**Background**

A consumer brand sells flying toys to beginners aged 14 and up and has them made under contract. It wants a toy quadcopter with a WiFi camera, flown indoors or in still, dry air outdoors. Beginners bump into walls, land hard and lose track of which end is the nose.

**Goals**

- Fly for 7 minutes on one 3.7 V lithium cell, at an average of 14 W.
- Lift at least 1.25 times its own weight at full throttle, until the cell is nearly flat.
- Send live video to a phone. The owner aims the camera by hand, from 25 degrees below level to 20 above.
- Show nose and tail by colour, in daylight and at dusk.
- Let the owner change the cell without tools, and replace parts damaged in crashes with a small screwdriver.

**Constraints**

- Volume: 60,000 a year.
- Mass ready to fly: 125 g.
- Size ready to fly: 420 mm square and 140 mm tall at most.
- Turning blades stay at least 25 mm from a flat wall that the aircraft touches.
- The camera clears the floor by 10 mm wherever it is aimed.
- A level drop of 0.25 m onto a hard floor leaves nothing bent.
- It obeys the brand's existing 2.4 GHz hand transmitter. The cell is charged outside the aircraft by the brand's USB lead.
- The cell passes UN 38.3 for transport.
- Factory cost: 15 US dollars at most, without transmitter and packaging.

The contract maker has a toolroom, moulding, pad printing, ultrasonic welding, circuit board assembly and packing lines. Its regular suppliers offer stampings, springs, turned and headed parts, die castings, rubber, magnets, motors, cells, cable sets and radio modules.

# The design

## What seven minutes asks of the rotors

The parts add up to about 141 g, and the leads to 3 g more. That is over the 125 g asked, so I size the drives for 144 g. Each rotor lifts 0.144 × 9.81 / 4 = 0.353 N in hover.

Ideal hover power is thrust^1.5 / √(2 × air density × disc area). A 140 mm propeller needs 1.1 W, a 75 mm one 2.0 W. Large, slow propellers therefore decide the flight time. At 170 mm between rotor shafts, neighbouring discs stay 30 mm apart.

| Question | Taken | Also weighed | Why it loses |
|---|---|---|---|
| Rotor drive | 140 mm propeller, geared | 75 mm propeller on the motor shaft | 1.7 times the power, gear losses counted: 7.5 minutes fall to about 4.5 |
| Motor | Brushed, coreless | Brushless | 24 power switches instead of 4, against a 15 dollar cost |
| Blade guard | Open rail outside each rotor | Closed ring of 75 mm radius | Keeps a wall only 5 mm from the blades, and takes 471 mm of ring against 154 mm of rail, or 340 mm once it runs on to the next guard |
| Camera mount | On the battery door | Bracket under the nose | Takes the flight board's air slots and puts 8 g well forward |
| Gear centres | One moulding holds motor and bearings | Bearings in the shells | Errors of the shells' seam would enter the gear mesh |

## One gear stage per rotor

I estimate 4.4 mN m at 3,900 rpm in hover, and 7.5 mN m at 5,000 rpm on a fresh cell. An 8.5 × 20 mm motor gives about 1.4 mN m, too little to turn this propeller directly. Nine teeth drive 53, a ratio of 5.9. At 90% efficiency the motor supplies 7.5 / (5.9 × 0.9) = 1.4 mN m at 29,500 rpm. The drive's lasting torque is 4.5 mN m at the propeller. Hover at 150 g takes 4.6, so that mass needs a stronger motor; at 144 g its heat is to be tested.

Module 0.5 puts the shafts 15.5 mm apart. The wheel is 27 mm across and fits in a 37.5 mm pod. Tooth force is only 7.5 / 13.25 = 0.57 N, or about 0.57 / (2.2 × 0.5 × 0.3) = 1.7 MPa at the tooth's root, where both plastics bear over 10: a nylon pinion against an acetal wheel. Wear is to be tested.

The rotor shaft runs in two 2 × 5 × 2 mm ball bearings, 18.8 mm apart between centres. They are open, because the aircraft flies in dry air. Lift pulls the wheel's hub up against the lower bearing. At rest the shaft's head lies on the upper one, with 0.3 mm of end float.

## A body that is mostly skin

Two PP shells, 0.7 mm thick, form fuselage, arms and pods. PP takes knocks, and the same part in ABS would weigh about 16% more. A 1 mm lip locates the seam. Twelve screws from below close it, and the four guard screws pass through the upper shell into the lower one at the pods' tips.

Eight of the twelve also clamp the motor holders. Each holder has two stays whose ends the shells pinch, so that the rotor doesn't rock on the neck screws alone. That pinch is 0.04 mm, less than mouldings vary, so mould trials must set it.

## Landing, and touching walls

A 0.25 m drop brings 0.144 × 9.81 × 0.25 = 0.35 J. I estimate that the lower shell bears 23 N upward at each foot. Four feet must then give 0.35 / (½ × 92) = 7.6 mm. Slim, hollow PP legs are there to flex. Each root stands 3 mm deep in a socket, and ribs lead its load to the arm's walls, the waist and the corner of the battery bay.

The guard rails stand at the height of the blade tips. Against a flat wall the rail touches 190.5 mm from the centre and the blade tip ends at 155 mm, which leaves 35 mm.

## Cell, door and camera share the belly

A 25 × 42 × 7.5 mm cell lies in a bay 8.9 mm deep, with a 2 mm foam pad squeezed to 1.4 mm. The door hinges on two pins and latches with a spring finger. Finger and pins must hold both cell and camera, so the door is ABS, which is stiffer than PP.

The camera turns on a journal in the door's ear. A wave washer of 15 N, rubbing on two faces, gives about 2 × 15 × 0.25 × 2.3 = 17 N mm of friction, against 8 g × 20 mm = 1.6 N mm from the camera's weight. The joint of the camera's halves lies 15 mm behind the centre, so that the camera swings past the front leg when the door opens.

## Pieces and how they are made

At 60,000 aircraft a year, moulds pay for every plastic piece. Holes across the draw need slides, which I keep to the holder, lower shell, door and camera front.

| Piece | Material | Process and what it asks |
|---|---|---|
| Shells, fin, eyes | PP | Injection moulded; drafted bosses, thin even walls |
| Guards, legs | PP | Injection moulded; guards parted along the middle of their ribs, the front two in red; legs open on the inner side |
| Propellers, two of each hand | PP | Injection moulded; 0.77 mm blades |
| Battery door | ABS | Injection moulded; slides for the knuckles and ear |
| Motor holder | PA6 | Injection moulded; slides for the socket's windows |
| Pinion; main gear | PA6; acetal | Injection moulded with a ring gate, to stay round |
| Rotor shaft | Steel C10C | Cold headed, drilled, tapped, knurled, ground |
| Light lenses | PC | Injection moulded, clear |
| Camera case | PP | Injection moulded; one slide for the journal |
| Flight and light boards | FR4 | Etched, drilled, parts placed |

Motors, bearings, cell, connectors, switch, screws, hinge pins, foam pad, wave washer and grommet are bought. So are the WiFi module and its lens, which saves a video design of our own.

## Leads and current

Four motors at 2 A draw 8 A, electronics and lights 0.4 A. The cell gives 20 × 0.5 = 10 A. Its plug carries 9 A, too close to an estimated 8.4 A: it needs a higher rating. In each arm, forks on two cross ribs hold the two motor leads, and the inner fork also holds the two light leads. The camera's three leads run outside, with a loop that lets the door open. The 2.4 GHz receiver has a 31 mm wire antenna in the nose, a quarter wave.

Red lights shine under the front arms and green ones under the rear arms. A blue fin marks the tail, and red eyes and red front guards the nose. Eyes as blue as the fin would leave the two ends alike in daylight.

## Building and repairing it

1. Lenses and light boards go into the lower shell, then the flight board.
2. Each drive is assembled in its holder, set in its pod and plugged in.
3. The upper shell, with fin and eyes, goes on and is screwed from below.
4. Cell, door and camera follow.
5. Propellers, guards and legs go on last, each held by one screw, so the owner can replace them.

## Against the brief

| Target | Verdict |
|---|---|
| 60,000 a year | The processes suit it; mould cavities and assembly time for 240,000 drives a year are to be worked out |
| 420 mm square, 140 mm tall | Met: 381 mm and 120 mm |
| 125 g | **Missed: about 144 g with leads.** Will the buyer take 150 g or more, stronger guards included? Release waits for the answer. |
| 7 minutes | To be tested; 0.5 Ah / 4 A = 7.5 minutes, and 7.5 × (144 / 150)^1.5 = 7.05 at 150 g; guards that add much over 6 g would miss it, and at its present thickness the rail needs about 4 g just to cross the four 186 mm gaps, which leaves 2 g for stronger ribs, motors, legs and door and for the added lights |
| 3.7 V, 14 W | Voltage met; **power missed by estimate: 3.7 × 4 = 14.8 W**, or 15.7 W at 150 g; to be tested. Will the buyer take that too? |
| Lift 1.25 times weight | To be tested; estimate 1.7 fresh, 1.4 near the end, or 1.3 at 150 g |
| Camera aim | Met: 30 degrees down to 25 up |
| Live video; hand transmitter | To be tested |
| Nose and tail by colour | Red and green lights tell them apart at dusk from below; from above the arms hide them, so lights must be added there; in daylight red eyes and front guards stand against a blue fin, to be tested before release |
| Cell without tools | Met: thumb latch and a plug parted by hand; the latch finger's life is to be tested |
| Crash parts by screwdriver | Met for propellers, guards and legs |
| Blades 25 mm from a flat wall | 35 mm at a light touch; **missed by estimate in a harder bump**, which bends the guards: two that yield at 2 N each take 2 × 2 × 0.010 = 0.04 J before the blades are 25 mm from the wall, and 144 g brings that at 0.75 m/s |
| Camera 10 mm off the floor | Met: 14 mm at its lowest, aimed fully down |
| 0.25 m drop | To be tested, with little margin; at 150 g the feet must give 8 mm, and whether a leg does so within 23 N is to be worked out |
| USB charging; UN 38.3 | To be tested with the cell's supplier |
| 15 dollars | Not costed: due before release; brushed motors, stock modules and moulded parts serve it |

Most weak spots come from low mass, and all stay open:

- The guard ribs yield at about 2 N on the rail, and a post can reach the blades between two guards. So can a hand or a face: before release, the rail must run on from guard to guard, on stronger ribs that keep the 25 mm in a bump. Still to be worked out are the hardest bump to allow for, the ribs' section for it, and a joint between neighbouring rails that lets one guard come off by its screw. The model still has the four separate rails on their weak ribs.
- A leg bends for good at about 18 N sideways or 25 N upward.
- Along the arm, the lower shell bears only about 13 N at a foot. Landings with drift must be worked out, and legs and socket ribs thickened to suit.
- The loaded door holds to about 70 times gravity, close to what the legs pass on; its latch and hinge must be made stronger.
- Nothing but small pips keeps a propeller off the wrong shaft; each hand needs its own shaft head and hub.

design.py (build123d, millimetres) builds the pieces and their assembly, and ends with product, the parts list, where each made piece names the folder of its shop programs. Its other words: bodies: what moves as one, the first standing still; joins: how the copies of a body hold; joints: a tree, each at 0 in the pose drawn; after: joints that move first; holds_by: the pair that keeps a setting, or hand, or load; stops: copies that meet at the end of a range; couples: gears, screws, belts and cables; cables: drawn only; order: each copy with the way it comes from, and how far; show: about six seconds of the product at work; limbs: a latch, tab or flap that bends as part of its piece; yearly: how many are made in a year; spec: the ratings, loads, sizes and flows of such a product; drives: what moves each axis; balances: it walks, flies, swims or balances. Part 1 of 2:

FILE: design.py
"""Toy WiFi camera quadcopter: two moulded shells, four geared coreless drives, guards, legs and a tilting camera."""

import functools
import math
from bisect import bisect
from itertools import accumulate

from build123d import *


# The airframe's heights count from the seam between the shells. An arm's pieces have x along the arm.
SEAM = 77  # above the floor
SPACING = 170  # between neighbouring rotors
REACH = SPACING / math.sqrt(2)  # centre to rotor shaft
ARMS = {"front left": 225, "front right": 315, "rear right": 45, "rear left": 135}
BLADE_ANGLES = {"front left": 138, "front right": 41, "rear right": 124, "rear left": 47}
ANTICLOCKWISE = ("front left", "rear right")
WALL, LEG_WALL, LEG_FLANK = 0.7, 0.75, 1.25  # shells and legs, in PP, kept thin for their weight; a leg's flanks thicken toward its back
TRIM_WALL = 0.75  # fin and camera case, in PP too
SEAM_WALL, SKIRT_T, LIP_PLAY, LIP_H = 1, 0.44, 0.08, 1  # the lower wall thickens to the seam, and its lip stands inside the upper skirt
DRAFT = 1  # bosses, ribs and pockets

# Arms and pods
ARM_W, POD_D = 23, 37.5
WAIST_R, NECK_R, CHEEK_R = 55, 16, 16  # blends between the arms, to the pods and to the webs
WEB_Y, WEB_R = 56, 62  # the webs bulge toward nose and tail
DECK = [(24, 13), (95, 7.2)]  # radius and height of the top, which sweeps up to the canopy
POD_TOP, ARM_DEPTH = DECK[-1][1], 10
UPPER_DRAFT, UPPER_EDGE, LOWER_DRAFT, LOWER_EDGE = 3, 2.5, 4, 4.5
WELL_R, WELL_END, RIM_W, RIM_H = 14.3, 7.2, 1.4, 1.2  # opening round the motor holder, and its raised rim
POD_VENT_R, POD_SPOKE = (3.5, 12.8), 1.8  # under the gear
CHIN_VENT, CHIN_VENT_Y, FLANK_VENT, FLANK_VENT_AT, VENT_PITCH = (14, 3), -40, (8, 3), (24.5, 14), 4.8  # air for the flight board
PIP_D, PIP_H, PIP_R = 1.8, 0.4, 16  # pips pair the clockwise propellers with their pods
LONG_VENT, LONG_VENT_X, LONG_VENT_PITCH = (10, 1.5), 62, 3.4
GILL, GILL_X, GILL_Y, GILL_PITCH, GILL_ANGLE = (5, 1.3), 85.5, 5, 3, 60

# The fuselage is an egg that is widest at EGG_Y. A fullness of 2 is an ellipse
EGG_Y, EGG_W, NOSE_Y, TAIL_Y, PLAN_FULLNESS = -8, 62, -69, 59, (1.9, 3.6)
CANOPY_H, CANOPY_PROFILE, CANOPY_SECTION = 26.5, (1.8, 2.25), (2.4, 4)
BELLY_H, BELLY_PROFILE, BELLY_SECTION = 14.6, (2.8, 3.6), (2.8, 2.6)
VISOR_STEP = 0.6
VISOR_BROW, VISOR_CHEEK, VISOR_CHIN = [(0, -14.5), (11, -12), (19.5, -4), (25.5, 7)], (18.5, -39), -51
EYE = [(9.2, -60.4), (15.4, -54.6), (19.7, -45.2), (18.3, -44.6), (13.8, -52.4), (9.2, -57)]
EYE_BAR_Y, EYE_BAR_Z, EYE_BAR_T = -54, 7.3, 1
LOUVRES = [((12.5, 17), (22, 23)), ((12.5, 30), (21, 35))]  # ends of the slots in the canopy's back
LOUVRE_W = 1.8
STRIPE_W, STRIPE_Y, STRIPE_T, STRIPE_GAP = 21.5, (-13.5, 50), 1, 0.05
FIN_BASE, FIN_TOP = (13, 46, 26, 12), (4, 31, 25.5, 26.4)  # width, length, y and z of the middle
FIN_RAKE = 3.5
CROWN_WINDOW, CROWN_WINDOW_Y = (17, 27), 13.5  # under the strip
FIN_BOSSES = [(-4, 22.4), (31, 18)]  # y, and z of the end
SPRUE_Y, SPRUE_D, SPRUE_ROOM = -9, 3.2, 0.4  # the canopy's sprue mark lies in a pocket under the strip

# Tapping screws for plastics and their bosses
SCREW_D, SCREW_HEAD_D, SCREW_HEAD_H, SCREW_L, LONG_SCREW_L = 1.7, 3.2, 1.4, 6, 8
PILOT_D, CLEAR_D, COUNTERBORE_D, BOSS_D, CUP_D = 1.35, 2, 3.7, 3.5, 5.4
SMALL_D, SMALL_HEAD_D, SMALL_HEAD_H, SMALL_L = 1.4, 2.7, 1.16, 4  # for boards, fin and eyes
SMALL_PILOT_D, SMALL_CLEAR_D, SMALL_BOSS_D, SMALL_CUP_D = 1.1, 1.7, 2.9, 4.8
SCREW_SEAT, SPIGOT_H, CUP_KNEE = -3.5, 0.7, -6
NECK_SCREW = (96, 8)
BODY_SCREWS = [(x, y, 4.5) for x, y in ((-32.5, 0), (32.5, 0), (0, -60), (0, 48))]  # waist, nose and tail, whose seats lie so much higher
TIP_BOSS_TOP = 5  # the guard's screw goes through the upper shell into this boss of the lower one, and so shuts the pod's tip
RIB_T, RIB_X, RIB_TOP = 0.72, (49, 89), -6
FORK_W, FORK_SLOT, FORK_FLOOR, FORK_TOP = 3.8, 1.6, 0.3, 3.5  # a fork on each rib grips the leads in the arm's middle
MOTOR_LEAD_D, LIGHT_LEAD_D = 0.8, 0.6

MODULE, PINION_TEETH, GEAR_TEETH, SHIFT, ADDENDUM, BACKLASH = 0.5, 9, 53, 0.35, 0.9, 0.08
RATIO = GEAR_TEETH / PINION_TEETH
CENTRES = MODULE * (PINION_TEETH + GEAR_TEETH) / 2
MOTOR_D, MOTOR_L, MOTOR_SHAFT_D, MOTOR_SHAFT_L, MOTOR_NOSE_D = 8.5, 20, 1, 5, 3  # coreless 8520
BEARING_D, BEARING_BORE, BEARING_W, BALL_D = 5, 2, 2, 0.8  # MR52, the open type
HOLDER_WALL, FLANGE_R, FLANGE_UNDER, FLANGE_TOP = 0.62, 7.2, -1.8, -1.15
TOWER_D, DOME_TOP, TOWER_TOP, TUBE_D, TUBE_BORE = 13.2, 16.5, 19, 6.2, 4.2
SOCKET_D, SOCKET_BORE, SOCKET_GRIP, SOCKET_RIBS_H, SOCKET_BARB = 10.15, 8.42, 2, 11, 0.3
SEAT_D, BRACE_H = 4.94, 3  # bearing seats; ribs on the flange. The holder's sizes hold for nylon that has taken up its water
SOCKET_TOP, SOCKET_WINDOW_W, CHEEK_TOP, CHEEK_OUT, CHANNEL_W = 21, 3.4, 15, 25.8, 3
STAY_ANGLE, STAY_R, STAY_TOP, STAY_ROOT_TOP, STAY_PAD_D, STAY_PINCH = 60, 15.9, 2.5, 6.5, 2.2, 0.04  # two stays from the tower, whose ends the shells pinch
GEAR_UNDER, GEAR_FACE, GEAR_HUB_D, GEAR_HUB_UNDER, GEAR_RIM_R, END_FLOAT = -5.3, 2.2, 3.4, -6.4, 11.6, 0.3
PINION_UNDER, PINION_FACE, PINION_BORE = -5.9, 3.5, 0.96
SHAFT_D, SHAFT_TOP, HEX_AF = 1.99, 24.5, 2.55
KNURL_D, GEAR_BORE = 1.8, 1.75
PROP_SCREW_D, PROP_SCREW_L, SHAFT_THREAD, SHAFT_DRILLED = 1.6, 4, 3.4, 4.3  # M1.6

# Propeller rows: radius, y and z of the leading edge, y and z of the trailing edge, camber
PROP_D, BLADE_T, HUB_D, HUB_TOP, HUB_FLOOR = 140, 0.77, 6, 39.6, 1.2
ROOT_T, ROOT_R = 1.6, 12  # a blade thickens from this radius to the hub
BLADE = [(2, 1.2, 38, -1.2, 36.8, 0.1), (4.5, 4.6, 38.6, -5.2, 33, 0.8), (8.5, 6, 39, -10.6, 27.6, 1.9), (14, 6, 39, -14.8, 26.4, 2.5), (24, 5.8, 38.9, -14.2, 28.1, 2.3),
         (40, 5.4, 38.7, -12.6, 31, 1.9), (56, 5, 38.4, -11, 33.8, 1.5), (66, 4.7, 38.2, -10, 35.4, 1.2), (69, 4, 38.1, -8.6, 36, 1), (PROP_D / 2, 2.6, 38, -6.6, 36.5, 0.7)]

# Guard, about the rotor shaft
RIB_Z, RIB_ANGLE, RIB_FAN_X, RIB_W, RIB_ROOT_H, RIB_TIP_H, RIB_BEND_R, RIB_RISE = 6, 28.5, -13, 2, 4, 2.2, 32, 72  # the ribs fan out from RIB_FAN_X
CROSS_R, CROSS_D = 65, 2.3
RAIL_X, RAIL_R, RAIL_Z, RAIL_W, RAIL_H, RAIL_TIP_D = 110.5, 90, 36.5, 2.3, 3.2, 1.7
RAIL_SPAN, RAIL_CURL_FROM, RAIL_CURL = 49, 41, 5.5  # degrees of its own arc; how far the ends rise
COLLAR_T, COLLAR_UNDER, GUARD_SCREW_X = 1.1, 2, 15.9
BEAD_D = 2.1  # round the collar, from rib to rib

# Leg, from the floor: height, and how far out its back lies
LEG_SOCKET, LEG_PLAY, LEG_BACK = 3, 0.08, 54.5  # the root stands in a socket of the lower shell
LEG = [(-1, 88.9), (10, 84.6), (20, 80), (35, 71.3), (50, 62.8), (59, 58), (SEAM - ARM_DEPTH, LEG_BACK), (SEAM - ARM_DEPTH + LEG_SOCKET, 53.6)]
LEG_HOLLOW = [(36, 50.5), (46, 47.5), (58, 40), (68.5, 28.5), (75.3, 16.5), (79.4, 4), (80, 0)]  # its open edge
LEG_SCREW_X, LEG_ROOT_R, LEG_R, LEG_PLATE = 42.5, 3.25, 3.1, 1.2
LEG_BOSS_TOP = LEG_SOCKET - ARM_DEPTH - LEG_PLATE + LONG_SCREW_L  # from the seam
LEG_RIB_X, WAIST_BRACE, BRACE_END = 57, (39.5, 6), -6.2  # a rib crosses the arm beyond the socket; two braces fall from the boss to this height
FOOT_X, FOOT_D, FOOT_H = 86.5, 14.6, 4.6

# Lights
LENS_X, LENS_L, LENS_W, LENS_T, LENS_FLANGE = 73.5, 14, 6, 1, 1.2
LIGHT_SCREW_X, LIGHT_Z, LIGHT_L, LIGHT_W = 61.5, -4.8, 23, 6
LIGHT_HOLE_X, LIGHT_PADS = 2.4, [(5.8, -1.3), (5.8, 1.3)]  # from the strip's inner end

# Battery bay and door
CELL, CELL_LEAD_D = (25, 42, 7.5), 1.4  # pouch cell 752540 with its protection board; silicone leads
BAY_W, BAY_L, BAY_RIM, BAY_ROOF, BAY_CORNER = 27, 56, -15.3, -6.7, 1.5
CELL_Y = -BAY_L / 2 + 0.9 + CELL[1] / 2
PAD, PAD_Y = (15, 6, 2), -3  # foam, squeezed by 30%
CELL_STOP_H = 3.7
PAIR_W, PAIR_T, PAIR_SOCKET_L, PAIR_PLUG_L, PAIR_NOSE_L, PAIR_PITCH, PAIR_LIP = 6, 3.6, 8.5, 6.5, 5, 2, 0.3  # wire-to-wire plug and socket, which lie behind the cell
PAIR_Y, PAIR_PLAY, FENCE_H = 25.6, 0.2, 5.8  # they lie loose behind a fence, clear of the door's rim
ROOF_WINDOWS = [(-15.5, 20), (11, 20)]  # y and length
POCKET_Y, POCKET_W, POCKET_L, POCKET_ROOF = 35, 25, 8, -9.2
DOOR_T, DOOR_GAP, DOOR_RIB_H = 1, 0.3, 1.4
HINGE_X, HINGE_Z, HINGE_Y, KNUCKLE_D, KNUCKLE_L, HEEL, PIN_D, PIN_L = 16.4, -16.9, 20, 4, 4, 2.3, 1.5, 8
LATCH_X, LATCH_ROOT, LATCH_Y, LATCH_W, LATCH_T, LATCH_H, LATCH_ROOT_H, LATCH_SHELF, LATCH_BARB = -17.5, -22, -3, 5, 2.2, 3.2, 4.4, -12, 1
EDGE_RIB_T, EDGE_RIB_END, GUSSET_X, THUMB_TAB, BARB_H = 1.2, 17, -6, 4.2, 2.6

# Flight board
BOARD_T, BOARD_Z, BOARD_W, BOARD_L, BOARD_TAIL_W, BOARD_TAIL_Y, BOARD_CORNER = 0.8, -4.6, 41, 39, 25, 38.5, 1
CORNER_SCREWS = [(x, y) for x in (-17.2, 17.2) for y in (-16.2, 16.2)]
BOARD_SCREWS = [*CORNER_SCREWS, (-1.5, 34.7)]  # the fifth takes the push on switch and plugs
MOTOR_SOCKET, LIGHT_SOCKET, CAMERA_SOCKET, SWITCH = (17.4, 5.5), (9.5, 16.5), (-7, POCKET_Y), (5.5, POCKET_Y)
SUPPLY_HOLES, SUPPLY_PITCH, SUPPLY_HOLE = (1, 18.1), 3.2, 1.1  # for the battery socket's leads
ANTENNA, WIRE_HOLE = (0, -18), 0.6
# Wire-to-board pairs: pins, pitch, pin hole, length, width and height of the socket
CONNECTORS = {"motor": (2, 2, 0.8, 6, 4.5, 6), "light": (2, 1.25, 0.5, 4.25, 3.2, 4.2), "camera": (3, 1.25, 0.5, 5.5, 3.2, 4.2)}
PLUG_OUT = 1.4
SWITCH_BODY, SWITCH_LEVER, SWITCH_TRAVEL, SWITCH_PITCH, SWITCH_HOLE = (8.5, 3.7, 3.5), (2, 1.5, 5), 2, 2.5, 0.9

# Camera: z along the lens from the joint of its halves
CAMERA_AT, CAMERA_TILT, TILT_UP = (0, 15, 36.8), 30, 55  # so far back that it swings past the front leg with the door, however it is aimed
CASE_W, CASE_H, CASE_X, CASE_R, CASE_FRONT, CASE_BACK, CASE_DRAFT = 48, 30, -6.5, 3.5, 4.3, 8.7, 2
BLOCK_W, BLOCK_H, BLOCK_TOP, BARREL_D, BARREL_TOP, DISH, APERTURE_D = 33.6, 28.6, 11.3, 27, 24, 2.6, 4.6
CASE_SCREWS, CASE_TAB_X = [(-12.2, -9.8), (12.2, 9.8)], -21.5
PIVOT_Y, PIVOT_R, LUG_X, LUG_L, JOURNAL_D, JOURNAL_PLAY = 18.5, 2.8, 1.5, 4.5, 3.5, 0.15
EAR_T, EAR_R, EAR_STOPS = 1.6, 3.1, (-3.5, 8.5)  # the ear's corners meet the case this far along the lens
WASHER_D, WASHER_BORE, WASHER_T, FLANGE_HEAD_T = 6, 3.7, 0.5, 0.5  # a wave washer under the screw's flange keeps the tilt stiff
WIFI_BOARD, LENS_BARREL_D, LENS_BARREL_L, LENS_SEAT, SENSOR_W, SENSOR_H = (42, 25, 0.8), 6.5, 3.2, 2.6, 8, 2.4
CRUSH_RIB_D, LENS_GRIP = 0.8, 0.045
LEAD_D, LEAD_HOLE, LEAD_CLAMP_X, LEAD_PAD_X = 0.7, (2, 8), -5, -9
LEAD_LOOP = (47, 44)  # y, and height above the floor, of the lead's slack behind the camera
GROMMET_HOLE, GROMMET_GROOVE, GROMMET_BORE, GROMMET_D, GROMMET_LIP = 4, 1, 2.5, 6.5, 1.2

UP = (Align.CENTER, Align.CENTER, Align.MIN)
DOWN = (Align.CENTER, Align.CENTER, Align.MAX)
TURNS = [Rot(0, 0, angle) for angle in ARMS.values()]
CAMERA = Location(CAMERA_AT, (90 + CAMERA_TILT, 0, 0))
PIVOT = (CAMERA * Pos(0, PIVOT_Y, PIVOT_R)).position
DOOR_TOP = BAY_RIM - DOOR_GAP
SHELF_X = LATCH_X - LATCH_T / 2 - 0.2  # the edge that the barb hooks over
HUB_UNDER = TOWER_TOP + 0.4
GEAR_NOSE = FLANGE_UNDER - END_FLOAT
LENS_FACE = BARREL_TOP - DISH - 1.1 * TRIM_WALL
STAYS = [Rot(0, 0, way * STAY_ANGLE) for way in (1, -1)]


def tan(degrees):
    return math.tan(math.radians(degrees))


def on_arms(*points):
    """The same places on all four arms."""
    return [turn * (p if isinstance(p, Location) else Pos(*p)) for turn in TURNS for p in points]


def boss(d, end, root, draft=DRAFT, mode=Mode.ADD):
    """A round post along z, d across at its free end, which widens toward its root."""
    wide = d / 2 + abs(root - end) * tan(draft)
    with Locations((0, 0, min(end, root))):
        Cone(*((d / 2, wide) if end < root else (wide, d / 2)), abs(root - end), align=UP, mode=mode)


def bore(d, z0, z1, mode=Mode.SUBTRACT):
    with Locations((0, 0, min(z0, z1))):
        Cylinder(d / 2, abs(z1 - z0), align=UP, mode=mode)


def pilot(d, mouth, end, mode=Mode.SUBTRACT):
    """A drafted pilot hole, d across where the screw grips."""
    boss(d - 2 * (abs(end - mouth) - 2) * tan(0.6), end, mouth, 0.6, mode)


def rib(length, width, end, root, draft=0.5, mode=Mode.ADD):
    """A drafted block along z, length by width at its free end."""
    grow = 2 * abs(root - end) * tan(draft)
    add(Solid.make_loft([Wire.make_rect(length + g, width + g, Plane.XY.offset(z)) for z, g in ((end, 0), (root, grow))], True), mode=mode)


def brace(start, end, width, edge, root, draft=DRAFT):
    """A rib from one point to another."""
    (x0, y0), (x1, y1) = start, end
    with Locations(Location(((x0 + x1) / 2, (y0 + y1) / 2), math.degrees(math.atan2(y1 - y0, x1 - x0)))):
        rib(math.dist(start, end), width, edge, root, draft)


def tub(width, length, corner, start, end, draft, at=(0, 0), edge=0):
    """A drafted block with round corners, which narrows from start to end."""
    with BuildPart() as block:
        with BuildSketch(Plane.XY.offset(start)):
            with Locations(at):
                RectangleRounded(width, length, corner)
        extrude(amount=end - start, taper=draft)
        if edge:
            fillet(block.edges().group_by(Axis.Z)[-1 if end > start else 0], edge)
    return block.part


# ---------------------------------------------------------------- the skin

def arch(y, half, high, n, foot, side):
    """A section of the fuselage: a superellipse of fullness n that stands on z = foot."""
    turns = [k * math.pi / 200 for k in range(201)]
    rises = [abs(math.sin(t)) ** (2 / n) if 0 < k < 200 else 0 for k, t in enumerate(turns)]
    lean = high * tan(2)
    fine = [Vector((half - min(lean, half / 2) * r) * math.copysign(abs(math.cos(t)) ** (2 / n), math.cos(t)), y, foot + side * high * r) for t, r in zip(turns, rises)]
    run = [0, *accumulate((b - a).length for a, b in zip(fine, fine[1:]))]
    spots = [(bisect(run, s := run[-1] * k / 12) - 1, s) for k in range(1, 12)]
    points = [fine[0], *(fine[i] + (fine[i + 1] - fine[i]) * ((s - run[i]) / (run[i + 1] - run[i])) for i, s in spots), fine[-1]]
    ways = [Vector(-lean, 0, way * side * high).normalized() * (run[-1] / 12) for way in (1, -1)]
    return Wire([Edge.make_spline(points, ways, parameters=list(range(13)), scale=False), Edge.make_line(fine[-1], fine[0])])


def evened(rows, count, measured):
    """Rows at even steps on curves that pass through the given ones and never overshoot them."""
    steps = [math.dist(a[:measured], b[:measured]) for a, b in zip(rows, rows[1:])]
    rates = [[(v - u) / h for u, v in zip(a, b)] for a, b, h in zip(rows, rows[1:], steps)]
    slopes = [rates[0], *([2 * p * q / (p + q) if p * q > 0 else 0 for p, q in zip(a, b)] for a, b in zip(rates, rates[1:])), rates[-1]]
    out = []
    for i in range(count):
        s, k = i * sum(steps) / (count - 1), 0
        while k < len(steps) - 1 and s > steps[k]:
            s, k = s - steps[k], k + 1
        t, h = s / steps[k], steps[k]
        out.append([(1 + 2 * t) * (1 - t) ** 2 * a + t * (1 - t) ** 2 * h * p + t * t * (3 - 2 * t) * b + t * t * (t - 1) * h * q for a, b, p, q in zip(rows[k], rows[k + 1], slopes[k], slopes[k + 1])])
    return out


def stations(depth):
    """Along the fuselage, so deep under its skin: the share of the way to nose or tail, y, and half the width."""
    for k in range(-14, 15):
        along, rear = math.sin(math.radians(6.1 * k)), k > 0
        length = (TAIL_Y - EGG_Y if rear else EGG_Y - NOSE_Y) - depth
        yield along, EGG_Y + length * along, (EGG_W / 2 - depth) * math.sqrt(1 - abs(along) ** PLAN_FULLNESS[rear])


@functools.cache
def fuselage(side, depth):
    """The canopy (side 1) or the belly (side -1), so deep under its skin. It reaches 1 past the seam."""
    height, profile, section = (CANOPY_H, CANOPY_PROFILE, CANOPY_SECTION) if side > 0 else (BELLY_H, BELLY_PROFILE, BELLY_SECTION)
    past, arches = 1 + depth / 10, []
    for along, y, half in stations(depth):
        high = (height - depth) * math.sqrt(1 - abs(along) ** profile[along > 0])
        square = section[0] + (section[1] - section[0]) * ((along + 1) / 2) ** 3
        arches.append(arch(y, half, high + past, square, -side * past, side))
    return Solid.make_loft(arches)


def plan(inset):
    """The outline of arms and pods at the seam."""
    with BuildSketch() as web:
        Polygon((0, 0), (REACH, REACH), (-REACH, REACH), align=None)
        with Locations((0, WEB_Y - WEB_R)):
            Circle(WEB_R - inset, mode=Mode.INTERSECT)
    with BuildSketch() as outline:
        for angle in (45, 135):
            Rectangle(2 * REACH, ARM_W - 2 * inset, rotation=angle)
        with PolarLocations(0, 2):
            add(web.sketch)
        with PolarLocations(REACH, 4, 45):
            Circle(POD_D / 2 - inset)
        corners = outline.vertices()
        for near, far, radius in ((0, 30, WAIST_R), (30, 80, CHEEK_R), (80, REACH - 10, NECK_R)):
            spots = [Vector(v) for v in corners if near < math.hypot(v.X, v.Y) < far]
            fillet([v for v in outline.vertices() if any((Vector(v) - s).length < 0.01 for s in spots)], radius + inset)
    return outline.sketch


def egg(inset, z):
    """The fuselage's outline at the seam."""
    right = [Vector(half - tan(2), y, z) for _, y, half in stations(inset)]
    left = [Vector(-p.X, p.Y, z) for p in right[::-1]]
    return Wire([Edge.make_spline(right), Edge.make_line(right[-1], left[0]), Edge.make_spline(left), Edge.make_line(left[-1], right[0])])


def seam_block(inset, start, end, draft):
    """A block that lies this far inside the whole outline at the seam, and narrows from start to end."""
    first, last = (inset + math.copysign(1, end - start) * z * tan(draft) for z in (start, end))
    with BuildPart() as block:
        extrude(Pos(0, 0, start) * plan(first), amount=end - start, taper=draft)
        add(Solid.make_loft([egg(first, start), egg(last, end)], True))
    return block.part


@functools.cache
def upper_frame(depth):
    """The top of arms and pods, so deep under the skin."""
    past, (inner, outer) = 2 + depth, [(r, z - depth) for r, z in DECK]
    with BuildPart() as frame:
        extrude(Pos(0, 0, -past) * plan(depth - past * tan(UPPER_DRAFT)), amount=past + inner[1] + 2, taper=UPPER_DRAFT)
        with BuildSketch(Plane.XZ):
            with BuildLine():
                TangentArc(outer, inner, tangent=(-1, 0))
                Polyline(inner, (0, inner[1]), (0, -5), (2 * REACH, -5), (2 * REACH, outer[1]), outer)
            make_face()
        revolve(axis=Axis.Z, mode=Mode.INTERSECT)
        sides = [f for f in frame.faces() if f.bounding_box().min.Z < 0 < f.bounding_box().max.Z]
        fillet(list({e for f in sides for e in f.edges() if e.bounding_box().min.Z > 1}), UPPER_EDGE - depth)
    return frame.part


@functools.cache
def lower_frame(depth):
    past = 2 + depth
    with BuildPart() as frame:
        extrude(Pos(0, 0, past) * plan(depth - past * tan(LOWER_DRAFT)), amount=-(past + ARM_DEPTH - depth), taper=LOWER_DRAFT)
        fillet(frame.edges().group_by(Axis.Z)[0], LOWER_EDGE - depth)
    return frame.part


def visor_outline(grow):
    brow = [(x * (1 + grow / VISOR_BROW[-1][0]), y + grow * (1 + 3.5 * (x / VISOR_BROW[-1][0]) ** 2)) for x, y in VISOR_BROW]
    (x0, y0), x1, y1 = brow[-1], VISOR_CHEEK[0] + grow, VISOR_CHEEK[1] - grow / 2
    with BuildSketch(Plane.XY.offset(POD_TOP - grow)) as visor:
        with BuildLine():
            Spline(*[(-x, y) for x, y in brow[:0:-1]], *brow)
            ThreePointArc((x1, y1), (0, VISOR_CHIN - grow), (-x1, y1))
            for way in (1, -1):
                ThreePointArc((way * x0, y0), (way * ((x0 + x1) / 2 + 1.5), (y0 + y1) / 2), (way * x1, y1))
        make_face()
    return visor.sketch


@functools.cache
def upper_body(depth):
    """Canopy, arms and pods as one solid, so deep under the skin."""
    with BuildPart() as step:
        extrude(visor_outline(depth), amount=CANOPY_H, dir=(0, 0, 1))
        add(fuselage(1, depth + VISOR_STEP), mode=Mode.SUBTRACT)
    with BuildPart() as body:
        add(fuselage(1, depth))
        add(step.part, mode=Mode.SUBTRACT)
        add(upper_frame(depth))
    return body.part


def two_rounds(z, big, x1, small):
    """A level outline: a round at the leg's screw, a second at x1, and the flanks between them."""
    x0 = LEG_SCREW_X
    s = (big - small) / (x1 - x0)
    c = math.sqrt(1 - s * s)
    a, b, d, e = (x0 + big * s, big * c, z), (x0 + big * s, -big * c, z), (x1 + small * s, -small * c, z), (x1 + small * s, small * c, z)
    return Wire([Edge.make_three_point_arc(a, (x0 - big, 0, z), b), Edge.make_line(b, d), Edge.make_three_point_arc(d, (x1 + small, 0, z), e), Edge.make_line(e, a)])


def leg_socket(depth):
    """The room for a leg's root, grown by this depth."""
    roof = LEG_SOCKET - ARM_DEPTH
    rings = [two_rounds(z, LEG_ROOT_R + grow, LEG_BACK - LEG_R, LEG_R + grow) for z in (-ARM_DEPTH - 0.5, roof + depth) for grow in [LEG_PLAY + depth + (roof - z) * tan(DRAFT)]]
    return Solid.make_loft(rings, True)


@functools.cache
def lower_body(depth):
    """Belly, arms and pods as one solid, so deep under the skin, with the pockets that open downward."""
    with BuildPart() as body:
        add(fuselage(-1, depth))
        add(lower_frame(depth))
        if not depth:
            add(tub(BAY_W + 2 * WALL + 0.3, BAY_L + 2 * WALL + 0.3, BAY_CORNER + WALL, BAY_ROOF, BAY_RIM, DRAFT))
        add(tub(BAY_W + 2 * depth, BAY_L + 2 * depth, BAY_CORNER + depth, BAY_RIM - 0.5, BAY_ROOF + depth, DRAFT), mode=Mode.SUBTRACT)
        add(tub(POCKET_W + 2 * depth, POCKET_L + 2 * depth, BAY_CORNER + depth, BAY_RIM, POCKET_ROOF + depth, 3, (0, POCKET_Y)), mode=Mode.SUBTRACT)
        add([turn * leg_socket(depth) for turn in TURNS], mode=Mode.SUBTRACT)
    return body.part


def eye_outlines(grow, z):
    with BuildSketch(Plane.XY.offset(z)) as eyes:
        Polygon(*EYE, align=None)
        if grow:
            offset(amount=grow)
        mirror(about=Plane.YZ)
    return eyes.sketch


NECK_SCREWS = on_arms(NECK_SCREW, (NECK_SCREW[0], -NECK_SCREW[1]))
SHELL_SCREWS = NECK_SCREWS + [Pos(at) for at in BODY_SCREWS]
TIP_SCREWS = on_arms((REACH + GUARD_SCREW_X, 0))
STAY_CLAMPS = on_arms(*[Pos(REACH, 0) * stay * Pos(STAY_R + 0.6, 0) for stay in STAYS])


def make_upper_shell():
    with BuildPart() as inside:
        with Locations(*NECK_SCREWS):
            boss(BOSS_D, FLANGE_TOP, POD_TOP)
        with Locations(*on_arms((NECK_SCREW[0], NECK_SCREW[1] + 2.4), (NECK_SCREW[0], -NECK_SCREW[1] - 2.4))):
            rib(RIB_T, 2.6, LIP_H + 0.4, POD_TOP)
        with Locations(*STAY_CLAMPS):
            rib(3.6, RIB_T, STAY_TOP - STAY_PINCH, POD_TOP)
        with Locations(*BODY_SCREWS):
            boss(BOSS_D, FLANGE_UNDER - SPIGOT_H, CANOPY_H, 0.6)
        with Locations((0, EYE_BAR_Y)):
            boss(SMALL_BOSS_D, EYE_BAR_Z + EYE_BAR_T, CANOPY_H)
        for y, z in FIN_BOSSES:
            with Locations((0, y)):
                boss(SMALL_CUP_D, z - WALL, CANOPY_H + 1)
        add(upper_body(WALL / 2), mode=Mode.INTERSECT)
    with BuildPart() as rims:
        with BuildSketch(Plane.XY.offset(POD_TOP - 0.3)):
            with Locations(*on_arms((REACH, 0))):
                Circle(WELL_R + RIM_W)
                with Locations((WELL_END + WELL_R, 0)):
                    Rectangle(2 * WELL_R, POD_D, mode=Mode.SUBTRACT)
        extrude(amount=RIM_H + 0.3, taper=3)
        with Locations(*TIP_SCREWS):  # pads under the guards
            boss(BOSS_D + 0.4, POD_TOP, POD_TOP - 0.9)
            boss(BOSS_D + 0.2, TIP_BOSS_TOP, POD_TOP - 0.85)
    with BuildSketch() as well:
        Circle(WELL_R)
        with Locations((WELL_END + WELL_R + 0.05, 0)):
            Rectangle(2 * WELL_R, POD_D, mode=Mode.SUBTRACT)
        with Locations((-CENTRES + 3, 0)):
            SlotCenterToCenter(6, SOCKET_D + 1)
        with Locations((-CHEEK_OUT + 3.4, 0)):
            RectangleRounded(8, CHANNEL_W + 2 * HOLDER_WALL + 1.5, 1)
    with BuildPart() as openings:
        with BuildSketch(Plane.XY.offset(POD_TOP - WALL - 0.4)):
            with Locations(*on_arms((REACH, 0))):
                add(well.sketch)
            with Locations(*on_arms((LONG_VENT_X, 0))):
                with GridLocations(0, LONG_VENT_PITCH, 1, 3):
                    SlotOverall(*LONG_VENT)
            for way in (1, -1):
                with Locations(*on_arms((GILL_X, way * GILL_Y))):
                    with GridLocations(GILL_PITCH, 0, 4, 1):
                        SlotOverall(*GILL, rotation=way * GILL_ANGLE)
                for (x0, y0), (x1, y1) in LOUVRES:
                    SlotCenterPoint((way * (x0 + x1) / 2, (y0 + y1) / 2), (way * x1, y1), LOUVRE_W)
            add(eye_outlines(0.15, 0))
            with Locations((0, CROWN_WINDOW_Y)):
                RectangleRounded(*CROWN_WINDOW, 3)
        extrude(amount=CANOPY_H)
        with Locations(*NECK_SCREWS):
            pilot(PILOT_D, FLANGE_TOP, SCREW_SEAT + SCREW_L + 2.5, Mode.ADD)
        with Locations(*BODY_SCREWS):
            pilot(PILOT_D, FLANGE_UNDER - SPIGOT_H, SCREW_SEAT + SCREW_L + 3.5, Mode.ADD)
        with Locations(*TIP_SCREWS):
            bore(CLEAR_D, TIP_BOSS_TOP, POD_TOP + 1, Mode.ADD)
        with Locations((0, EYE_BAR_Y)):
            pilot(SMALL_PILOT_D, EYE_BAR_Z + EYE_BAR_T, EYE_BAR_Z + SMALL_L + 3.5, Mode.ADD)
        for y, z in FIN_BOSSES:
            with Locations((0, y)):
                boss(SMALL_BOSS_D + 0.4, z, CANOPY_H + 1)
                bore(SMALL_CLEAR_D, z - 2, z, Mode.ADD)
    with BuildPart() as shell:
        add(upper_body(0))
        add([upper_body(WALL), Pos(0, 0, -5) * Box(3 * REACH, 3 * REACH, 10, mode=Mode.PRIVATE)], mode=Mode.SUBTRACT)
        add(seam_block(SKIRT_T, -0.5, LIP_H + 0.15, UPPER_DRAFT), mode=Mode.SUBTRACT)  # rebate for the lip
        add([inside.part, rims.part])
        add(openings.part, mode=Mode.SUBTRACT)
    return shell.part


def leg_ribs():
    """They lead each leg's moment from its socket into the walls of arm and waist, and the bay's corner"""
    screw = (LEG_SCREW_X / math.sqrt(2),) * 2
    with BuildPart() as ribs:
        for end in (WAIST_BRACE, (BAY_W / 2 - BAY_CORNER, BAY_L / 2 - BAY_CORNER)):
            with BuildPart():
                brace(screw, end, RIB_T, LEG_BOSS_TOP, BAY_RIM, 0.5)
                with Locations(screw):
                    slope = math.degrees(math.atan2(math.dist(screw, end) - BOSS_D, LEG_BOSS_TOP - BRACE_END))
                    boss(2 * BOSS_D, LEG_BOSS_TOP, BAY_RIM, slope, Mode.INTERSECT)
        with Locations(Rot(0, 0, ARMS["rear right"])):
            brace((LEG_SCREW_X, 0), (LEG_RIB_X, 0), RIB_T, LEG_BOSS_TOP, -ARM_DEPTH, 0.5)
            with Locations((LEG_RIB_X, 0)):
                rib(RIB_T, ARM_W + 6, LEG_BOSS_TOP, -ARM_DEPTH)
        mirror(about=Plane.XZ)
        mirror(about=Plane.YZ)
    return ribs.part


def make_lower_shell():
    floor, leg_roof = WALL - ARM_DEPTH, LEG_SOCKET - ARM_DEPTH
    with BuildPart() as inside:
        with Locations(*BOARD_SCREWS):
            boss(SMALL_BOSS_D, BOARD_Z, BAY_RIM)
        with Locations(*[(x - math.copysign(2.2, x), y) for x, y in CORNER_SCREWS]):
            rib(2.6, RIB_T, BAY_ROOF + 0.6, BAY_RIM)
        with Locations(*BODY_SCREWS):
            boss(CUP_D - 0.2, FLANGE_UNDER, BAY_RIM - 2)
        with Locations((SHELF_X, LATCH_Y)):  # the latch's shelf, and two ribs that tie it to the bay
            rib(3, LATCH_W + 2, LATCH_SHELF, BAY_RIM)
            with GridLocations(0, LATCH_W + 2.2, 1, 2):
                rib(2 * (-SHELF_X - BAY_W / 2), RIB_T, LATCH_SHELF + 2, BAY_RIM)
        with Locations(*on_arms((LEG_SCREW_X, 0))):
            boss(BOSS_D, LEG_BOSS_TOP, leg_roof)
        add(leg_ribs())
        with Locations(*on_arms((LIGHT_SCREW_X, 0))):
            boss(SMALL_BOSS_D, LIGHT_Z, -ARM_DEPTH)
        with Locations(*on_arms(*[(x, 0) for x in RIB_X])):
            rib(RIB_T, 36, RIB_TOP, -ARM_DEPTH)
        with Locations(*STAY_CLAMPS):
            rib(4.2, RIB_T, FLANGE_UNDER, -ARM_DEPTH)
        with Locations(*on_arms((REACH + GUARD_SCREW_X + 2, 0))):
            rib(2, 2.4, -0.2, -ARM_DEPTH)
        add(lower_body(WALL / 2) + Box(3 * REACH, 3 * REACH, 10, align=UP, mode=Mode.PRIVATE), mode=Mode.INTERSECT)
    with BuildPart() as fittings:
        with BuildSketch(Plane.XZ):
            Polygon((0, FLANGE_UNDER), (CUP_D / 2, FLANGE_UNDER), (CUP_D / 2 + 0.12, CUP_KNEE), (CUP_D / 2, -ARM_DEPTH + 0.3), (0, -ARM_DEPTH + 0.3), align=None)
        cup = revolve(axis=Axis.Z, mode=Mode.PRIVATE)
        with Locations(*NECK_SCREWS):  # the cups at the necks stand out of the rounded edge
            add(cup)
        with Locations(*TIP_SCREWS):
            boss(BOSS_D, TIP_BOSS_TOP, CUP_KNEE, 0.6)
            boss(BOSS_D, -ARM_DEPTH + 0.3, CUP_KNEE, 1.5)
        with Locations(*on_arms(*[(x, 0) for x in RIB_X])):
            rib(RIB_T - 0.1, FORK_W, FORK_TOP, RIB_TOP - 0.2)
            rib(2, FORK_SLOT, FORK_FLOOR, FORK_TOP + 0.1, mode=Mode.SUBTRACT)
        with Locations(*[(way * (BAY_W / 2 - 1.6), CELL_Y + CELL[1] / 2 + 1) for way in (1, -1)]):  # stops for the cell
            rib(3.8, WALL, BAY_ROOF - CELL_STOP_H, BAY_ROOF + 0.3)
        fence, pair_l = PAIR_Y - PAIR_T / 2 - PAIR_LIP - PAIR_PLAY - WALL / 2, PAIR_SOCKET_L + PAIR_PLUG_L
        with Locations((0, fence)):
            rib(pair_l - 0.2, WALL - 0.08, BAY_ROOF - FENCE_H, BAY_ROOF + 0.3)
        with Locations((0, (fence + BAY_L / 2) / 2)):
            with GridLocations(pair_l - 1.2, 0, 2, 1):
                rib(WALL, BAY_L / 2 - fence, DOOR_TOP + PAIR_W + 2 * PAIR_LIP + PAIR_PLAY, BAY_ROOF + 0.3)
        with Locations(*[turn * Pos(REACH, 0) for turn, arm in zip(TURNS, ARMS) if arm not in ANTICLOCKWISE]):
            boss(PIP_D, -ARM_DEPTH - PIP_H, floor - 0.2, 10)
    with BuildSketch() as pod_vents:
        Circle(POD_VENT_R[1])
        Circle(POD_VENT_R[0], mode=Mode.SUBTRACT)
        with PolarLocations(0, 3):
            Rectangle(POD_D, POD_SPOKE, mode=Mode.SUBTRACT)
        fillet(pod_vents.vertices(), 0.7)
    with BuildPart() as openings:
        with Locations(*SHELL_SCREWS):
            boss(COUNTERBORE_D, SCREW_SEAT, BAY_RIM)
            bore(CLEAR_D, SCREW_SEAT, FLANGE_UNDER, Mode.ADD)
            boss(BOSS_D + 0.2, FLANGE_UNDER - SPIGOT_H, FLANGE_UNDER + 0.1, 10)
        with Locations(*TIP_SCREWS):  # cored from below, up to the screw's tip
            pilot(PILOT_D, TIP_BOSS_TOP, FLANGE_TOP, Mode.ADD)
            boss(CLEAR_D - 0.1, FLANGE_TOP, -ARM_DEPTH, 0.6)
        with Locations((HINGE_X, 0, HINGE_Z)):
            Cylinder(PIN_D / 2, BAY_L, rotation=(90, 0, 0))
        with Locations((SHELF_X + 2.15, LATCH_Y)):  # slot for the latch's post
            rib(4.3, LATCH_W + 1, BAY_RIM, LATCH_SHELF + 0.1)
        with BuildSketch(Plane.XY.offset(floor + 0.1)):
            with Locations(*on_arms((LENS_X, 0))):
                SlotOverall(LENS_L + 0.3, LENS_W + 0.3)
            with Locations(*on_arms((REACH, 0))):
                add(pod_vents.sketch)
        extrude(amount=-2)
        with BuildSketch(Plane.XY.offset(BAY_ROOF)):
            with Locations((0, CHIN_VENT_Y)):
                with GridLocations(VENT_PITCH, 0, 7, 1):
                    SlotOverall(*CHIN_VENT, rotation=90)
            with GridLocations(2 * FLANK_VENT_AT[0], 2 * FLANK_VENT_AT[1], 2, 2):
                with GridLocations(0, VENT_PITCH, 1, 3):
                    SlotOverall(*FLANK_VENT)
        extrude(amount=BAY_RIM - BAY_ROOF)
        with BuildSketch(Plane.XY.offset(BAY_ROOF + WALL + 0.1)):
            for y, length in ROOF_WINDOWS:
                with Locations((0, y)):
                    RectangleRounded(BAY_W - 7, length, BAY_CORNER)
            with Locations(SWITCH):
                RectangleRounded(SWITCH_LEVER[0] + SWITCH_TRAVEL + 1, SWITCH_LEVER[1] + 1, 0.5)
            with Locations(CAMERA_SOCKET):
                RectangleRounded(CONNECTORS["camera"][3] + 1.2, CONNECTORS["camera"][4] + 1.2, 0.5)
        extrude(amount=POCKET_ROOF - BAY_ROOF - 2)
        with Locations(*BOARD_SCREWS):
            bore(SMALL_PILOT_D, BOARD_Z + 1, BOARD_Z - SMALL_L - 1, Mode.ADD)
        with Locations(*on_arms((LIGHT_SCREW_X, 0))):
            bore(SMALL_PILOT_D, LIGHT_Z + 1, floor - 0.1, Mode.ADD)
        with Locations(*on_arms((LEG_SCREW_X, 0))):
            pilot(PILOT_D, leg_roof, 1, Mode.ADD)
    with BuildPart() as room:
        add(lower_body(WALL))
        add(seam_block(SEAM_WALL, LIP_H + 0.5, BAY_RIM, 0.6), mode=Mode.INTERSECT)
    with BuildPart() as shell:
        add(lower_body(0))
        with Locations(*[(HINGE_X, way * (HINGE_Y + KNUCKLE_L + 0.2)) for way in (1, -1)]):  # door lugs
            rib(KNUCKLE_D, KNUCKLE_L - 0.3, HINGE_Z - KNUCKLE_D / 2, LATCH_SHELF + 0.5, DRAFT)
        Box(3 * REACH, 3 * REACH, 10, align=UP, mode=Mode.SUBTRACT)
        add(seam_block(SKIRT_T + LIP_PLAY, 0, LIP_H, 5))  # the lip
        add(room.part, mode=Mode.SUBTRACT)
        add([inside.part, fittings.part])
        add(openings.part, mode=Mode.SUBTRACT)
    return shell.part


def fin_blade(depth):
    (w0, l0, y0, z0), (w1, l1, y1, z1) = FIN_BASE, FIN_TOP
    with BuildPart() as blade:
        with BuildSketch(Plane((0, y0, z0 - depth))):
            RectangleRounded(w0 - 2 * depth, l0 - 2 * depth, w0 / 2 - depth - 0.5)
        with BuildSketch(Plane((0, y1, z1 - depth)).rotated((FIN_RAKE, 0, 0))):
            RectangleRounded(w1 - 2 * depth, l1 - 2 * depth, w1 / 2 - depth - 0.3)
        loft()
    return blade.part


def make_fin():
    """The dorsal fin on its strip, which lies on the canopy."""
    with BuildPart() as fin:
        add(tub(STRIPE_W, STRIPE_Y[1] - STRIPE_Y[0], 1, DECK[0][1] - 3, 2 * DECK[0][1] + 5, 0.5, (0, sum(STRIPE_Y) / 2)))
        add(fuselage(1, -STRIPE_T - STRIPE_GAP), mode=Mode.INTERSECT)
        add(fin_blade(0))
        add([fuselage(1, -STRIPE_GAP), fin_blade(TRIM_WALL)], mode=Mode.SUBTRACT)
        for (y, z), root in zip(FIN_BOSSES, (CANOPY_H + 0.4, FIN_TOP[3] - 0.2)):
            with Locations((0, y)):
                boss(SMALL_BOSS_D, z, root, 0.5)
                bore(SMALL_PILOT_D, z, z + SMALL_L - 0.1)
        with Locations((0, SPRUE_Y)):
            boss(SPRUE_D + 0.4, CANOPY_H + SPRUE_ROOM, CANOPY_H - 0.1, 20, Mode.SUBTRACT)
    return fin.part


def make_eyes():
    """Both eyes on a bar, which is screwed in behind the canopy's windows."""
    with BuildPart() as eyes:
        extrude(eye_outlines(0, EYE_BAR_Z), amount=15, taper=0.5)
        add(fuselage(1, 0.2), mode=Mode.INTERSECT)
        with BuildSketch(Plane.XY.offset(EYE_BAR_Z)):
            with Locations((0, EYE_BAR_Y)):
                RectangleRounded(2 * EYE[4][0] + 1, 3.6, 1)
                Circle(SMALL_CUP_D / 2)
                Circle(SMALL_CLEAR_D / 2, mode=Mode.SUBTRACT)
        extrude(amount=EYE_BAR_T)
    return eyes.part


# ---------------------------------------------------------------- guard, leg and propeller

def rib_reach(angle):
    """Where a rib at this angle meets the rail."""
    off, a = RAIL_X - RAIL_R - RIB_FAN_X, math.radians(angle)
    return off * math.cos(a) + math.sqrt(RAIL_R**2 - (off * math.sin(a)) ** 2)


def rib_path(angle):
    """Radius, height and slope along a guard's rib: level from the collar, then up to the rail."""
    rise = math.radians(RIB_RISE)
    straight = (RAIL_Z - RIB_Z - RIB_BEND_R * (1 - math.cos(rise))) / math.sin(rise)
    start = -RIB_FAN_X * math.cos(math.radians(angle)) + math.sqrt((POD_D / 2 + 0.35) ** 2 - (RIB_FAN_X * math.sin(math.radians(angle))) ** 2)
    knee = rib_reach(angle) - RIB_BEND_R * math.sin(rise) - straight * math.cos(rise)
    whole = knee - start + RIB_BEND_R * rise + straight
    path = []
    for k in range(17):
        s = whole * k / 16 - (knee - start)
        a = min(max(s, 0) / RIB_BEND_R, rise)
        on = s - RIB_BEND_R * a
        path.append((knee + RIB_BEND_R * math.sin(a) + on * math.cos(a), RIB_Z + RIB_BEND_R * (1 - math.cos(a)) + on * math.sin(a), a))
    return path


def rail_path():
    """Place and direction along the rail, whose ends curl up, and how far toward an end each lies."""
    path = []
    for k in range(-24, 25):
        degrees = RAIL_SPAN * k / 24
        a, curl = math.radians(degrees), max(abs(degrees) - RAIL_CURL_FROM, 0) / (RAIL_SPAN - RAIL_CURL_FROM)
        slope = math.copysign(2 * RAIL_CURL * curl / (RAIL_R * math.radians(RAIL_SPAN - RAIL_CURL_FROM)), a)
        path.append((Vector(RAIL_X - RAIL_R * (1 - math.cos(a)), RAIL_R * math.sin(a), RAIL_Z + RAIL_CURL * curl**2), Vector(-math.sin(a), math.cos(a), slope), abs(k) / 24))
    return path


def oval(high, wide, origin, along, across):
    along = Vector(along).normalized()
    return Wire([Edge.make_ellipse(high / 2, wide / 2, Plane(origin, Vector(across).cross(along), along))])


def guard_rib(angle):
    """Deep at the collar and slim where it rises."""
    sections = [oval(RIB_ROOT_H + (RIB_TIP_H - RIB_ROOT_H) * min(k / 12, 1), RIB_W, (r, 0, z), (math.cos(a), 0, math.sin(a)), (0, 1, 0)) for k, (r, z, a) in enumerate(rib_path(angle))]
    return Pos(RIB_FAN_X, 0) * Rot(0, 0, angle) * Solid.make_loft(sections)


def make_guard():
    inner = POD_D / 2 + 0.1
    ribs = [guard_rib(angle) for angle in (-RIB_ANGLE, 0, RIB_ANGLE)]
    rail = Solid.make_loft([oval(RAIL_H + (RAIL_TIP_D + 0.1 - RAIL_H) * f**4, RAIL_W + (RAIL_TIP_D - RAIL_W) * f**12, at, along, (along.Y, -along.X, 0)) for at, along, f in rail_path()])
    with BuildPart() as guard:
        with BuildSketch(Plane.XZ) as collar:
            top, lean = POD_TOP + RIM_H, tan(UPPER_DRAFT)
            Polygon((0, POD_TOP), (inner - POD_TOP * lean, POD_TOP), (inner - COLLAR_UNDER * lean, COLLAR_UNDER), (inner + COLLAR_T - 0.3, COLLAR_UNDER),
                    (inner + COLLAR_T - 0.1, RIB_Z), (inner + COLLAR_T - 0.3, top), (0, top), align=None)
            fillet(collar.vertices().group_by(Axis.Y)[-1].sort_by(Axis.X)[-1], 0.9)
        revolve(axis=Axis.Z)
        split(bisect_by=Plane((WELL_END + 0.3, 0, RIB_Z), z_dir=(1, 0, 0)))
        for radius, d in ((CROSS_R, CROSS_D), (inner + COLLAR_T - 0.15, BEAD_D)):
            span = RIB_ANGLE + math.degrees(math.asin(-RIB_FAN_X * math.sin(math.radians(RIB_ANGLE)) / radius))
            with BuildSketch(Plane.XZ.rotated((0, 0, -span))):
                with Locations((radius, RIB_Z)):
                    Circle(d / 2)
            revolve(axis=Axis.Z, revolution_arc=2 * span)
        add(ribs)
        add(rail)
        with Locations((GUARD_SCREW_X, 0)):
            bore(CLEAR_D, POD_TOP, top)
    return guard.part


def make_front_guard():
    return make_guard()


def make_rear_guard():
    return make_guard()


def leg_section(z, out, depth):
    """A level section of the leg, whose back lies this far out."""
    big, small = LEG_ROOT_R + (LEG[-1][0] - z) * tan(DRAFT) - depth, LEG_R - depth * LEG_FLANK / LEG_WALL
    return two_rounds(z, big, out - small - 1.15 * depth, small)


def leg_body(depth):
    """Leg and foot, so deep under the skin, before the inner side is opened."""
    with BuildPart() as body:
        add(Solid.make_loft([leg_section(z, out, depth) for z, out in LEG]))
        if depth:
            split(bisect_by=Plane.XY.offset(LEG[-1][0] - LEG_PLATE * depth / LEG_WALL), keep=Keep.BOTTOM)
        with BuildSketch(Plane.XZ):
            with BuildLine():
                rim, crown = (FOOT_X + FOOT_D / 2 - 1.1 * depth, 0.8 - 0.3 * depth), (FOOT_X, FOOT_H - 1.6 * depth)
                TangentArc(crown, rim, tangent=(1, 0))
                Polyline(rim, (rim[0] + 0.05, -depth), (FOOT_X, -depth), crown)
            make_face()
        revolve(axis=Axis((FOOT_X, 0, 0), (0, 0, 1)))
    return body.part


def under_leg(rise):
    """All that lies under the leg's open edge."""
    edge = [(x + rise / 2, z + rise) for x, z in LEG_HOLLOW]
    with BuildPart() as under:
        with BuildSketch(Plane.XZ):
            with BuildLine():
                Spline(*edge)
                Polyline(edge[-1], (2 * FOOT_X, rise), (2 * FOOT_X, -50), (0, -50), (0, edge[0][1]), edge[0])
            make_face()
        extrude(amount=50, both=True)
    return under.part


def make_leg():
    with BuildPart() as leg:
        add(leg_body(0))
        add(under_leg(0), mode=Mode.SUBTRACT)
        add(leg_body(LEG_WALL), mode=Mode.SUBTRACT)  # hollow on the inner side
        with Locations((LEG_SCREW_X, 0)):
            bore(CLEAR_D, LEG[-1][0] - 2, LEG[-1][0])
    return leg.part


def camber_line(row, hand):
    """Points from a blade's leading edge to its trailing edge, and the normal at each."""
    x, y0, z0, y1, z1, camber = row
    lead, chord = Vector(x, hand * y0, z0), Vector(0, hand * (y1 - y0), z1 - z0)
    up = Vector(0, hand * chord.Z, -hand * chord.Y).normalized()
    return [(lead + chord * t + up * (4 * camber * t * (1 - t)), (up - chord.normalized() * (4 * camber * (1 - 2 * t) / chord.length)).normalized()) for t in (0, 0.25, 0.5, 0.75, 1)]

def blade_section(row, hand):
    line = camber_line(row, hand)
    thick = BLADE_T + (ROOT_T - BLADE_T) * (max(ROOT_R - row[0], 0) / (ROOT_R - HUB_D / 2)) ** 2
    upper, lower = ([p + n * (way * thick / 2) for p, n in line] for way in (1, -1))
    lead, trail = (p + n.cross(Vector(way * hand, 0, 0)) * (thick / 2) for (p, n), way in ((line[0], 1), (line[-1], -1)))
    return Wire([Edge.make_spline(upper), Edge.make_three_point_arc(upper[-1], trail, lower[-1]), Edge.make_spline(lower[::-1]), Edge.make_three_point_arc(lower[0], lead, upper[0])])


def blade_rows():
    return evened(BLADE[:4], 7, 5)[:-1] + evened(BLADE[3:8], 10, 1) + BLADE[8:]


def propeller(hand):
    """hand 1 lifts when it turns anticlockwise, seen from above."""
    blade = Solid.make_loft([blade_section(row, hand) for row in blade_rows()])
    with BuildPart() as prop:
        with BuildSketch(Plane.XZ):
            Polygon((0, HUB_UNDER), (HUB_D / 2 - 0.65, HUB_UNDER), (HUB_D / 2 - 0.25, HUB_UNDER + 1), (HUB_D / 2, HUB_TOP - 3), (HUB_D / 2 - 0.1, HUB_TOP), (0, HUB_TOP), align=None)
        revolve(axis=Axis.Z)
        with PolarLocations(0, 2):
            add(blade)
            if hand < 0:
                middle, _ = camber_line(min(blade_rows(), key=lambda row: abs(row[0] - PIP_R)), hand)[1]
                with Locations((middle.X, middle.Y)):
                    boss(PIP_D, middle.Z - BLADE_T - PIP_H, middle.Z - 0.3, 10)
        boss(SCREW_HEAD_D + 0.3, SHAFT_TOP + HUB_FLOOR, HUB_TOP + 1, 0.6, Mode.SUBTRACT)
        bore(PROP_SCREW_D + 0.2, SHAFT_TOP, SHAFT_TOP + HUB_FLOOR)
        boss(HEX_AF, HUB_UNDER + 0.5, HUB_UNDER, 30, Mode.SUBTRACT)
        with BuildSketch(Plane.XY.offset(SHAFT_TOP)):
            RegularPolygon(HEX_AF / 2 + 0.04, 6, major_radius=False)
        extrude(amount=HUB_UNDER - SHAFT_TOP, mode=Mode.SUBTRACT)
    return prop.part


def make_propeller_a():
    return propeller(-1)


def make_propeller_b():
    return propeller(1)


# ---------------------------------------------------------------- drives

def tower(depth):
    """The dome round the bearing tube, so deep under its skin."""
    with BuildPart() as dome:
        boss(TOWER_D - 0.4 - 2 * depth, DOME_TOP - depth, FLANGE_UNDER - depth, 0.8)
        fillet(dome.edges().group_by(Axis.Z)[-1], 1.7 - depth)
    return dome.part


def socket_windows():
    """Both windows, which split the motor's socket down to the flange and end under its barbs."""
    with BuildSketch(Plane.XZ) as windows:
        with Locations((-CENTRES, FLANGE_TOP)):
            Rectangle(SOCKET_WINDOW_W, MOTOR_L + 0.3, align=(Align.CENTER, Align.MIN))
        fillet(windows.vertices().group_by(Axis.Y)[-1], 1.2)
    return windows.sketch


def make_motor_holder():
    """One moulding carries the motor and both bearings, and so sets the gears' centres."""
    ears = [(NECK_SCREW[0] - REACH, way * NECK_SCREW[1]) for way in (1, -1)]
    with BuildPart() as stay:
        with BuildSketch(Plane.XZ):
            root = TOWER_D / 2 - HOLDER_WALL
            Polygon((root, FLANGE_TOP), (STAY_R, FLANGE_TOP), (STAY_R, STAY_TOP - 0.2), (root, STAY_ROOT_TOP), align=None)
        extrude(amount=HOLDER_WALL, both=True)
        rib(2 * POD_D, HOLDER_WALL, STAY_ROOT_TOP, FLANGE_TOP, mode=Mode.INTERSECT)
        with Locations((STAY_R, 0)):
            boss(STAY_PAD_D - 0.3, STAY_TOP, FLANGE_TOP)
    with BuildPart() as holder:
        with BuildSketch(Plane.XY.offset(FLANGE_UNDER)):
            Circle(FLANGE_R)
            for x, y in ears:
                SlotCenterPoint(((x - 12) / 2, y * 0.75), (x, y), BOSS_D + 1)
            Rectangle(BOSS_D / 2 + 0.5 - ears[0][0], 2 * FLANGE_R - 2, align=(Align.MAX, Align.CENTER))
            with Locations(*STAYS):
                SlotCenterPoint((STAY_R / 2, 0), (STAY_R, 0), STAY_PAD_D + 0.4)
        extrude(amount=FLANGE_TOP - FLANGE_UNDER)
        with Locations(*STAYS):
            add(stay.part)
        add(tower(0))
        with Locations((-CENTRES, 0)):
            boss(SOCKET_D, SOCKET_TOP, FLANGE_TOP, 0.6)
        with Locations((-CENTRES / 2 - 0.6, 0)):  # web between the two
            rib(CENTRES - 8, HOLDER_WALL, DOME_TOP - 0.4, FLANGE_TOP)
        with Locations(*[(3 - CHEEK_OUT + 0.15, way * (CHANNEL_W + HOLDER_WALL) / 2) for way in (1, -1)]):  # channel for the leads
            rib(6, HOLDER_WALL, CHEEK_TOP, FLANGE_TOP)
        for x, y in ears:
            brace((-CENTRES - 3.3, math.copysign(3.3, y)), (x + 1.7, y - math.copysign(1.7, y)), HOLDER_WALL, FLANGE_TOP + BRACE_H, FLANGE_TOP)
        add(tower(HOLDER_WALL), mode=Mode.SUBTRACT)
        boss(TUBE_D, FLANGE_UNDER, DOME_TOP - 0.3, 0.5)
        boss(TUBE_D + 0.8, TOWER_TOP, DOME_TOP - 0.3)
        with BuildPart():
            with PolarLocations((TUBE_D + TOWER_D) / 4 - 0.1, 3, STAY_ANGLE):
                rib(3.8, HOLDER_WALL, FLANGE_UNDER, TOWER_TOP)
            add(tower(HOLDER_WALL / 2), mode=Mode.INTERSECT)
        for mouth, way in ((FLANGE_UNDER, 1), (TOWER_TOP, -1)):  # seats for MR52 bearings
            boss(TUBE_BORE, (FLANGE_UNDER + TOWER_TOP) / 2, mouth, 0.7, Mode.SUBTRACT)
            bore(SEAT_D, mouth, mouth + way * BEARING_W)
            boss(SEAT_D, mouth + way * 0.3, mouth, 20, Mode.SUBTRACT)
        with Locations((-CENTRES, 0)):  # split socket for an 8520 can, which grips with its foot and four ribs
            bore(SOCKET_BORE, FLANGE_TOP, FLANGE_TOP + SOCKET_GRIP)
            boss(SOCKET_BORE, FLANGE_TOP + SOCKET_GRIP, SOCKET_TOP, 0.75, Mode.SUBTRACT)
            bore(MOTOR_D - 2.2, FLANGE_UNDER, FLANGE_TOP)
        with BuildSketch(Plane.XY.offset(FLANGE_TOP)):
            with Locations((-CENTRES, 0)):
                Circle(SOCKET_BORE / 2 + 0.4)
                Circle(SOCKET_BORE / 2, mode=Mode.SUBTRACT)
                with PolarLocations(0, 4):
                    Rectangle(SOCKET_D, 5.4, mode=Mode.SUBTRACT)
        extrude(amount=SOCKET_RIBS_H)
        with BuildSketch(Plane.YZ.offset(-CENTRES)):  # barbs, which snap over the can's rim
            tip, back, cap = MOTOR_D / 2 - SOCKET_BARB, SOCKET_D / 2 - 0.3, FLANGE_TOP + MOTOR_L
            Polygon((tip, cap), (back, cap), (back, SOCKET_TOP), (back - 0.3, SOCKET_TOP), (tip, cap + 0.7), align=None)
            mirror(about=Plane.YZ)
        extrude(amount=1, both=True)
        extrude(socket_windows(), amount=MOTOR_D / 2 + 1.2, both=True, mode=Mode.SUBTRACT)
        with Locations(*ears):
            boss(BOSS_D, FLANGE_UNDER - SPIGOT_H + 0.1, FLANGE_UNDER, 5)
            bore(CLEAR_D, FLANGE_UNDER - SPIGOT_H, FLANGE_TOP)
    return holder.part


def teeth(count, shift):
    """Involute teeth of 20 degrees, the first on +x."""
    pressure, pitch = math.radians(20), MODULE * count / 2
    base, tip, root = pitch * math.cos(pressure), pitch + MODULE * (ADDENDUM + shift), pitch - MODULE * (1.25 - shift)
    involute = lambda a: math.tan(a) - a
    thick = MODULE * (math.pi / 2 + 2 * shift * math.tan(pressure)) - BACKLASH / 2
    half = lambda r: thick / (2 * pitch) + involute(pressure) - involute(math.acos(min(base / r, 1)))
    at = lambda r, a: (r * math.cos(a), r * math.sin(a))
    low, step, edges = max(root, base), 2 * math.pi / count, []
    for k in range(count):
        for way in (1, -1):
            edges.append(Edge.make_three_point_arc(*[at(r, k * step + way * half(r)) for r in (low, (low + tip) / 2, tip)]))
            if root < base:
                edges.append(Edge.make_line(*[at(r, k * step + way * half(r)) for r in (root, base)]))
        edges.append(Edge.make_line(*[at(tip, k * step + way * half(tip)) for way in (1, -1)]))
        edges.append(Edge.make_line(at(root, k * step + half(root)), at(root, (k + 1) * step - half(root))))
    return Face(Wire(edges))
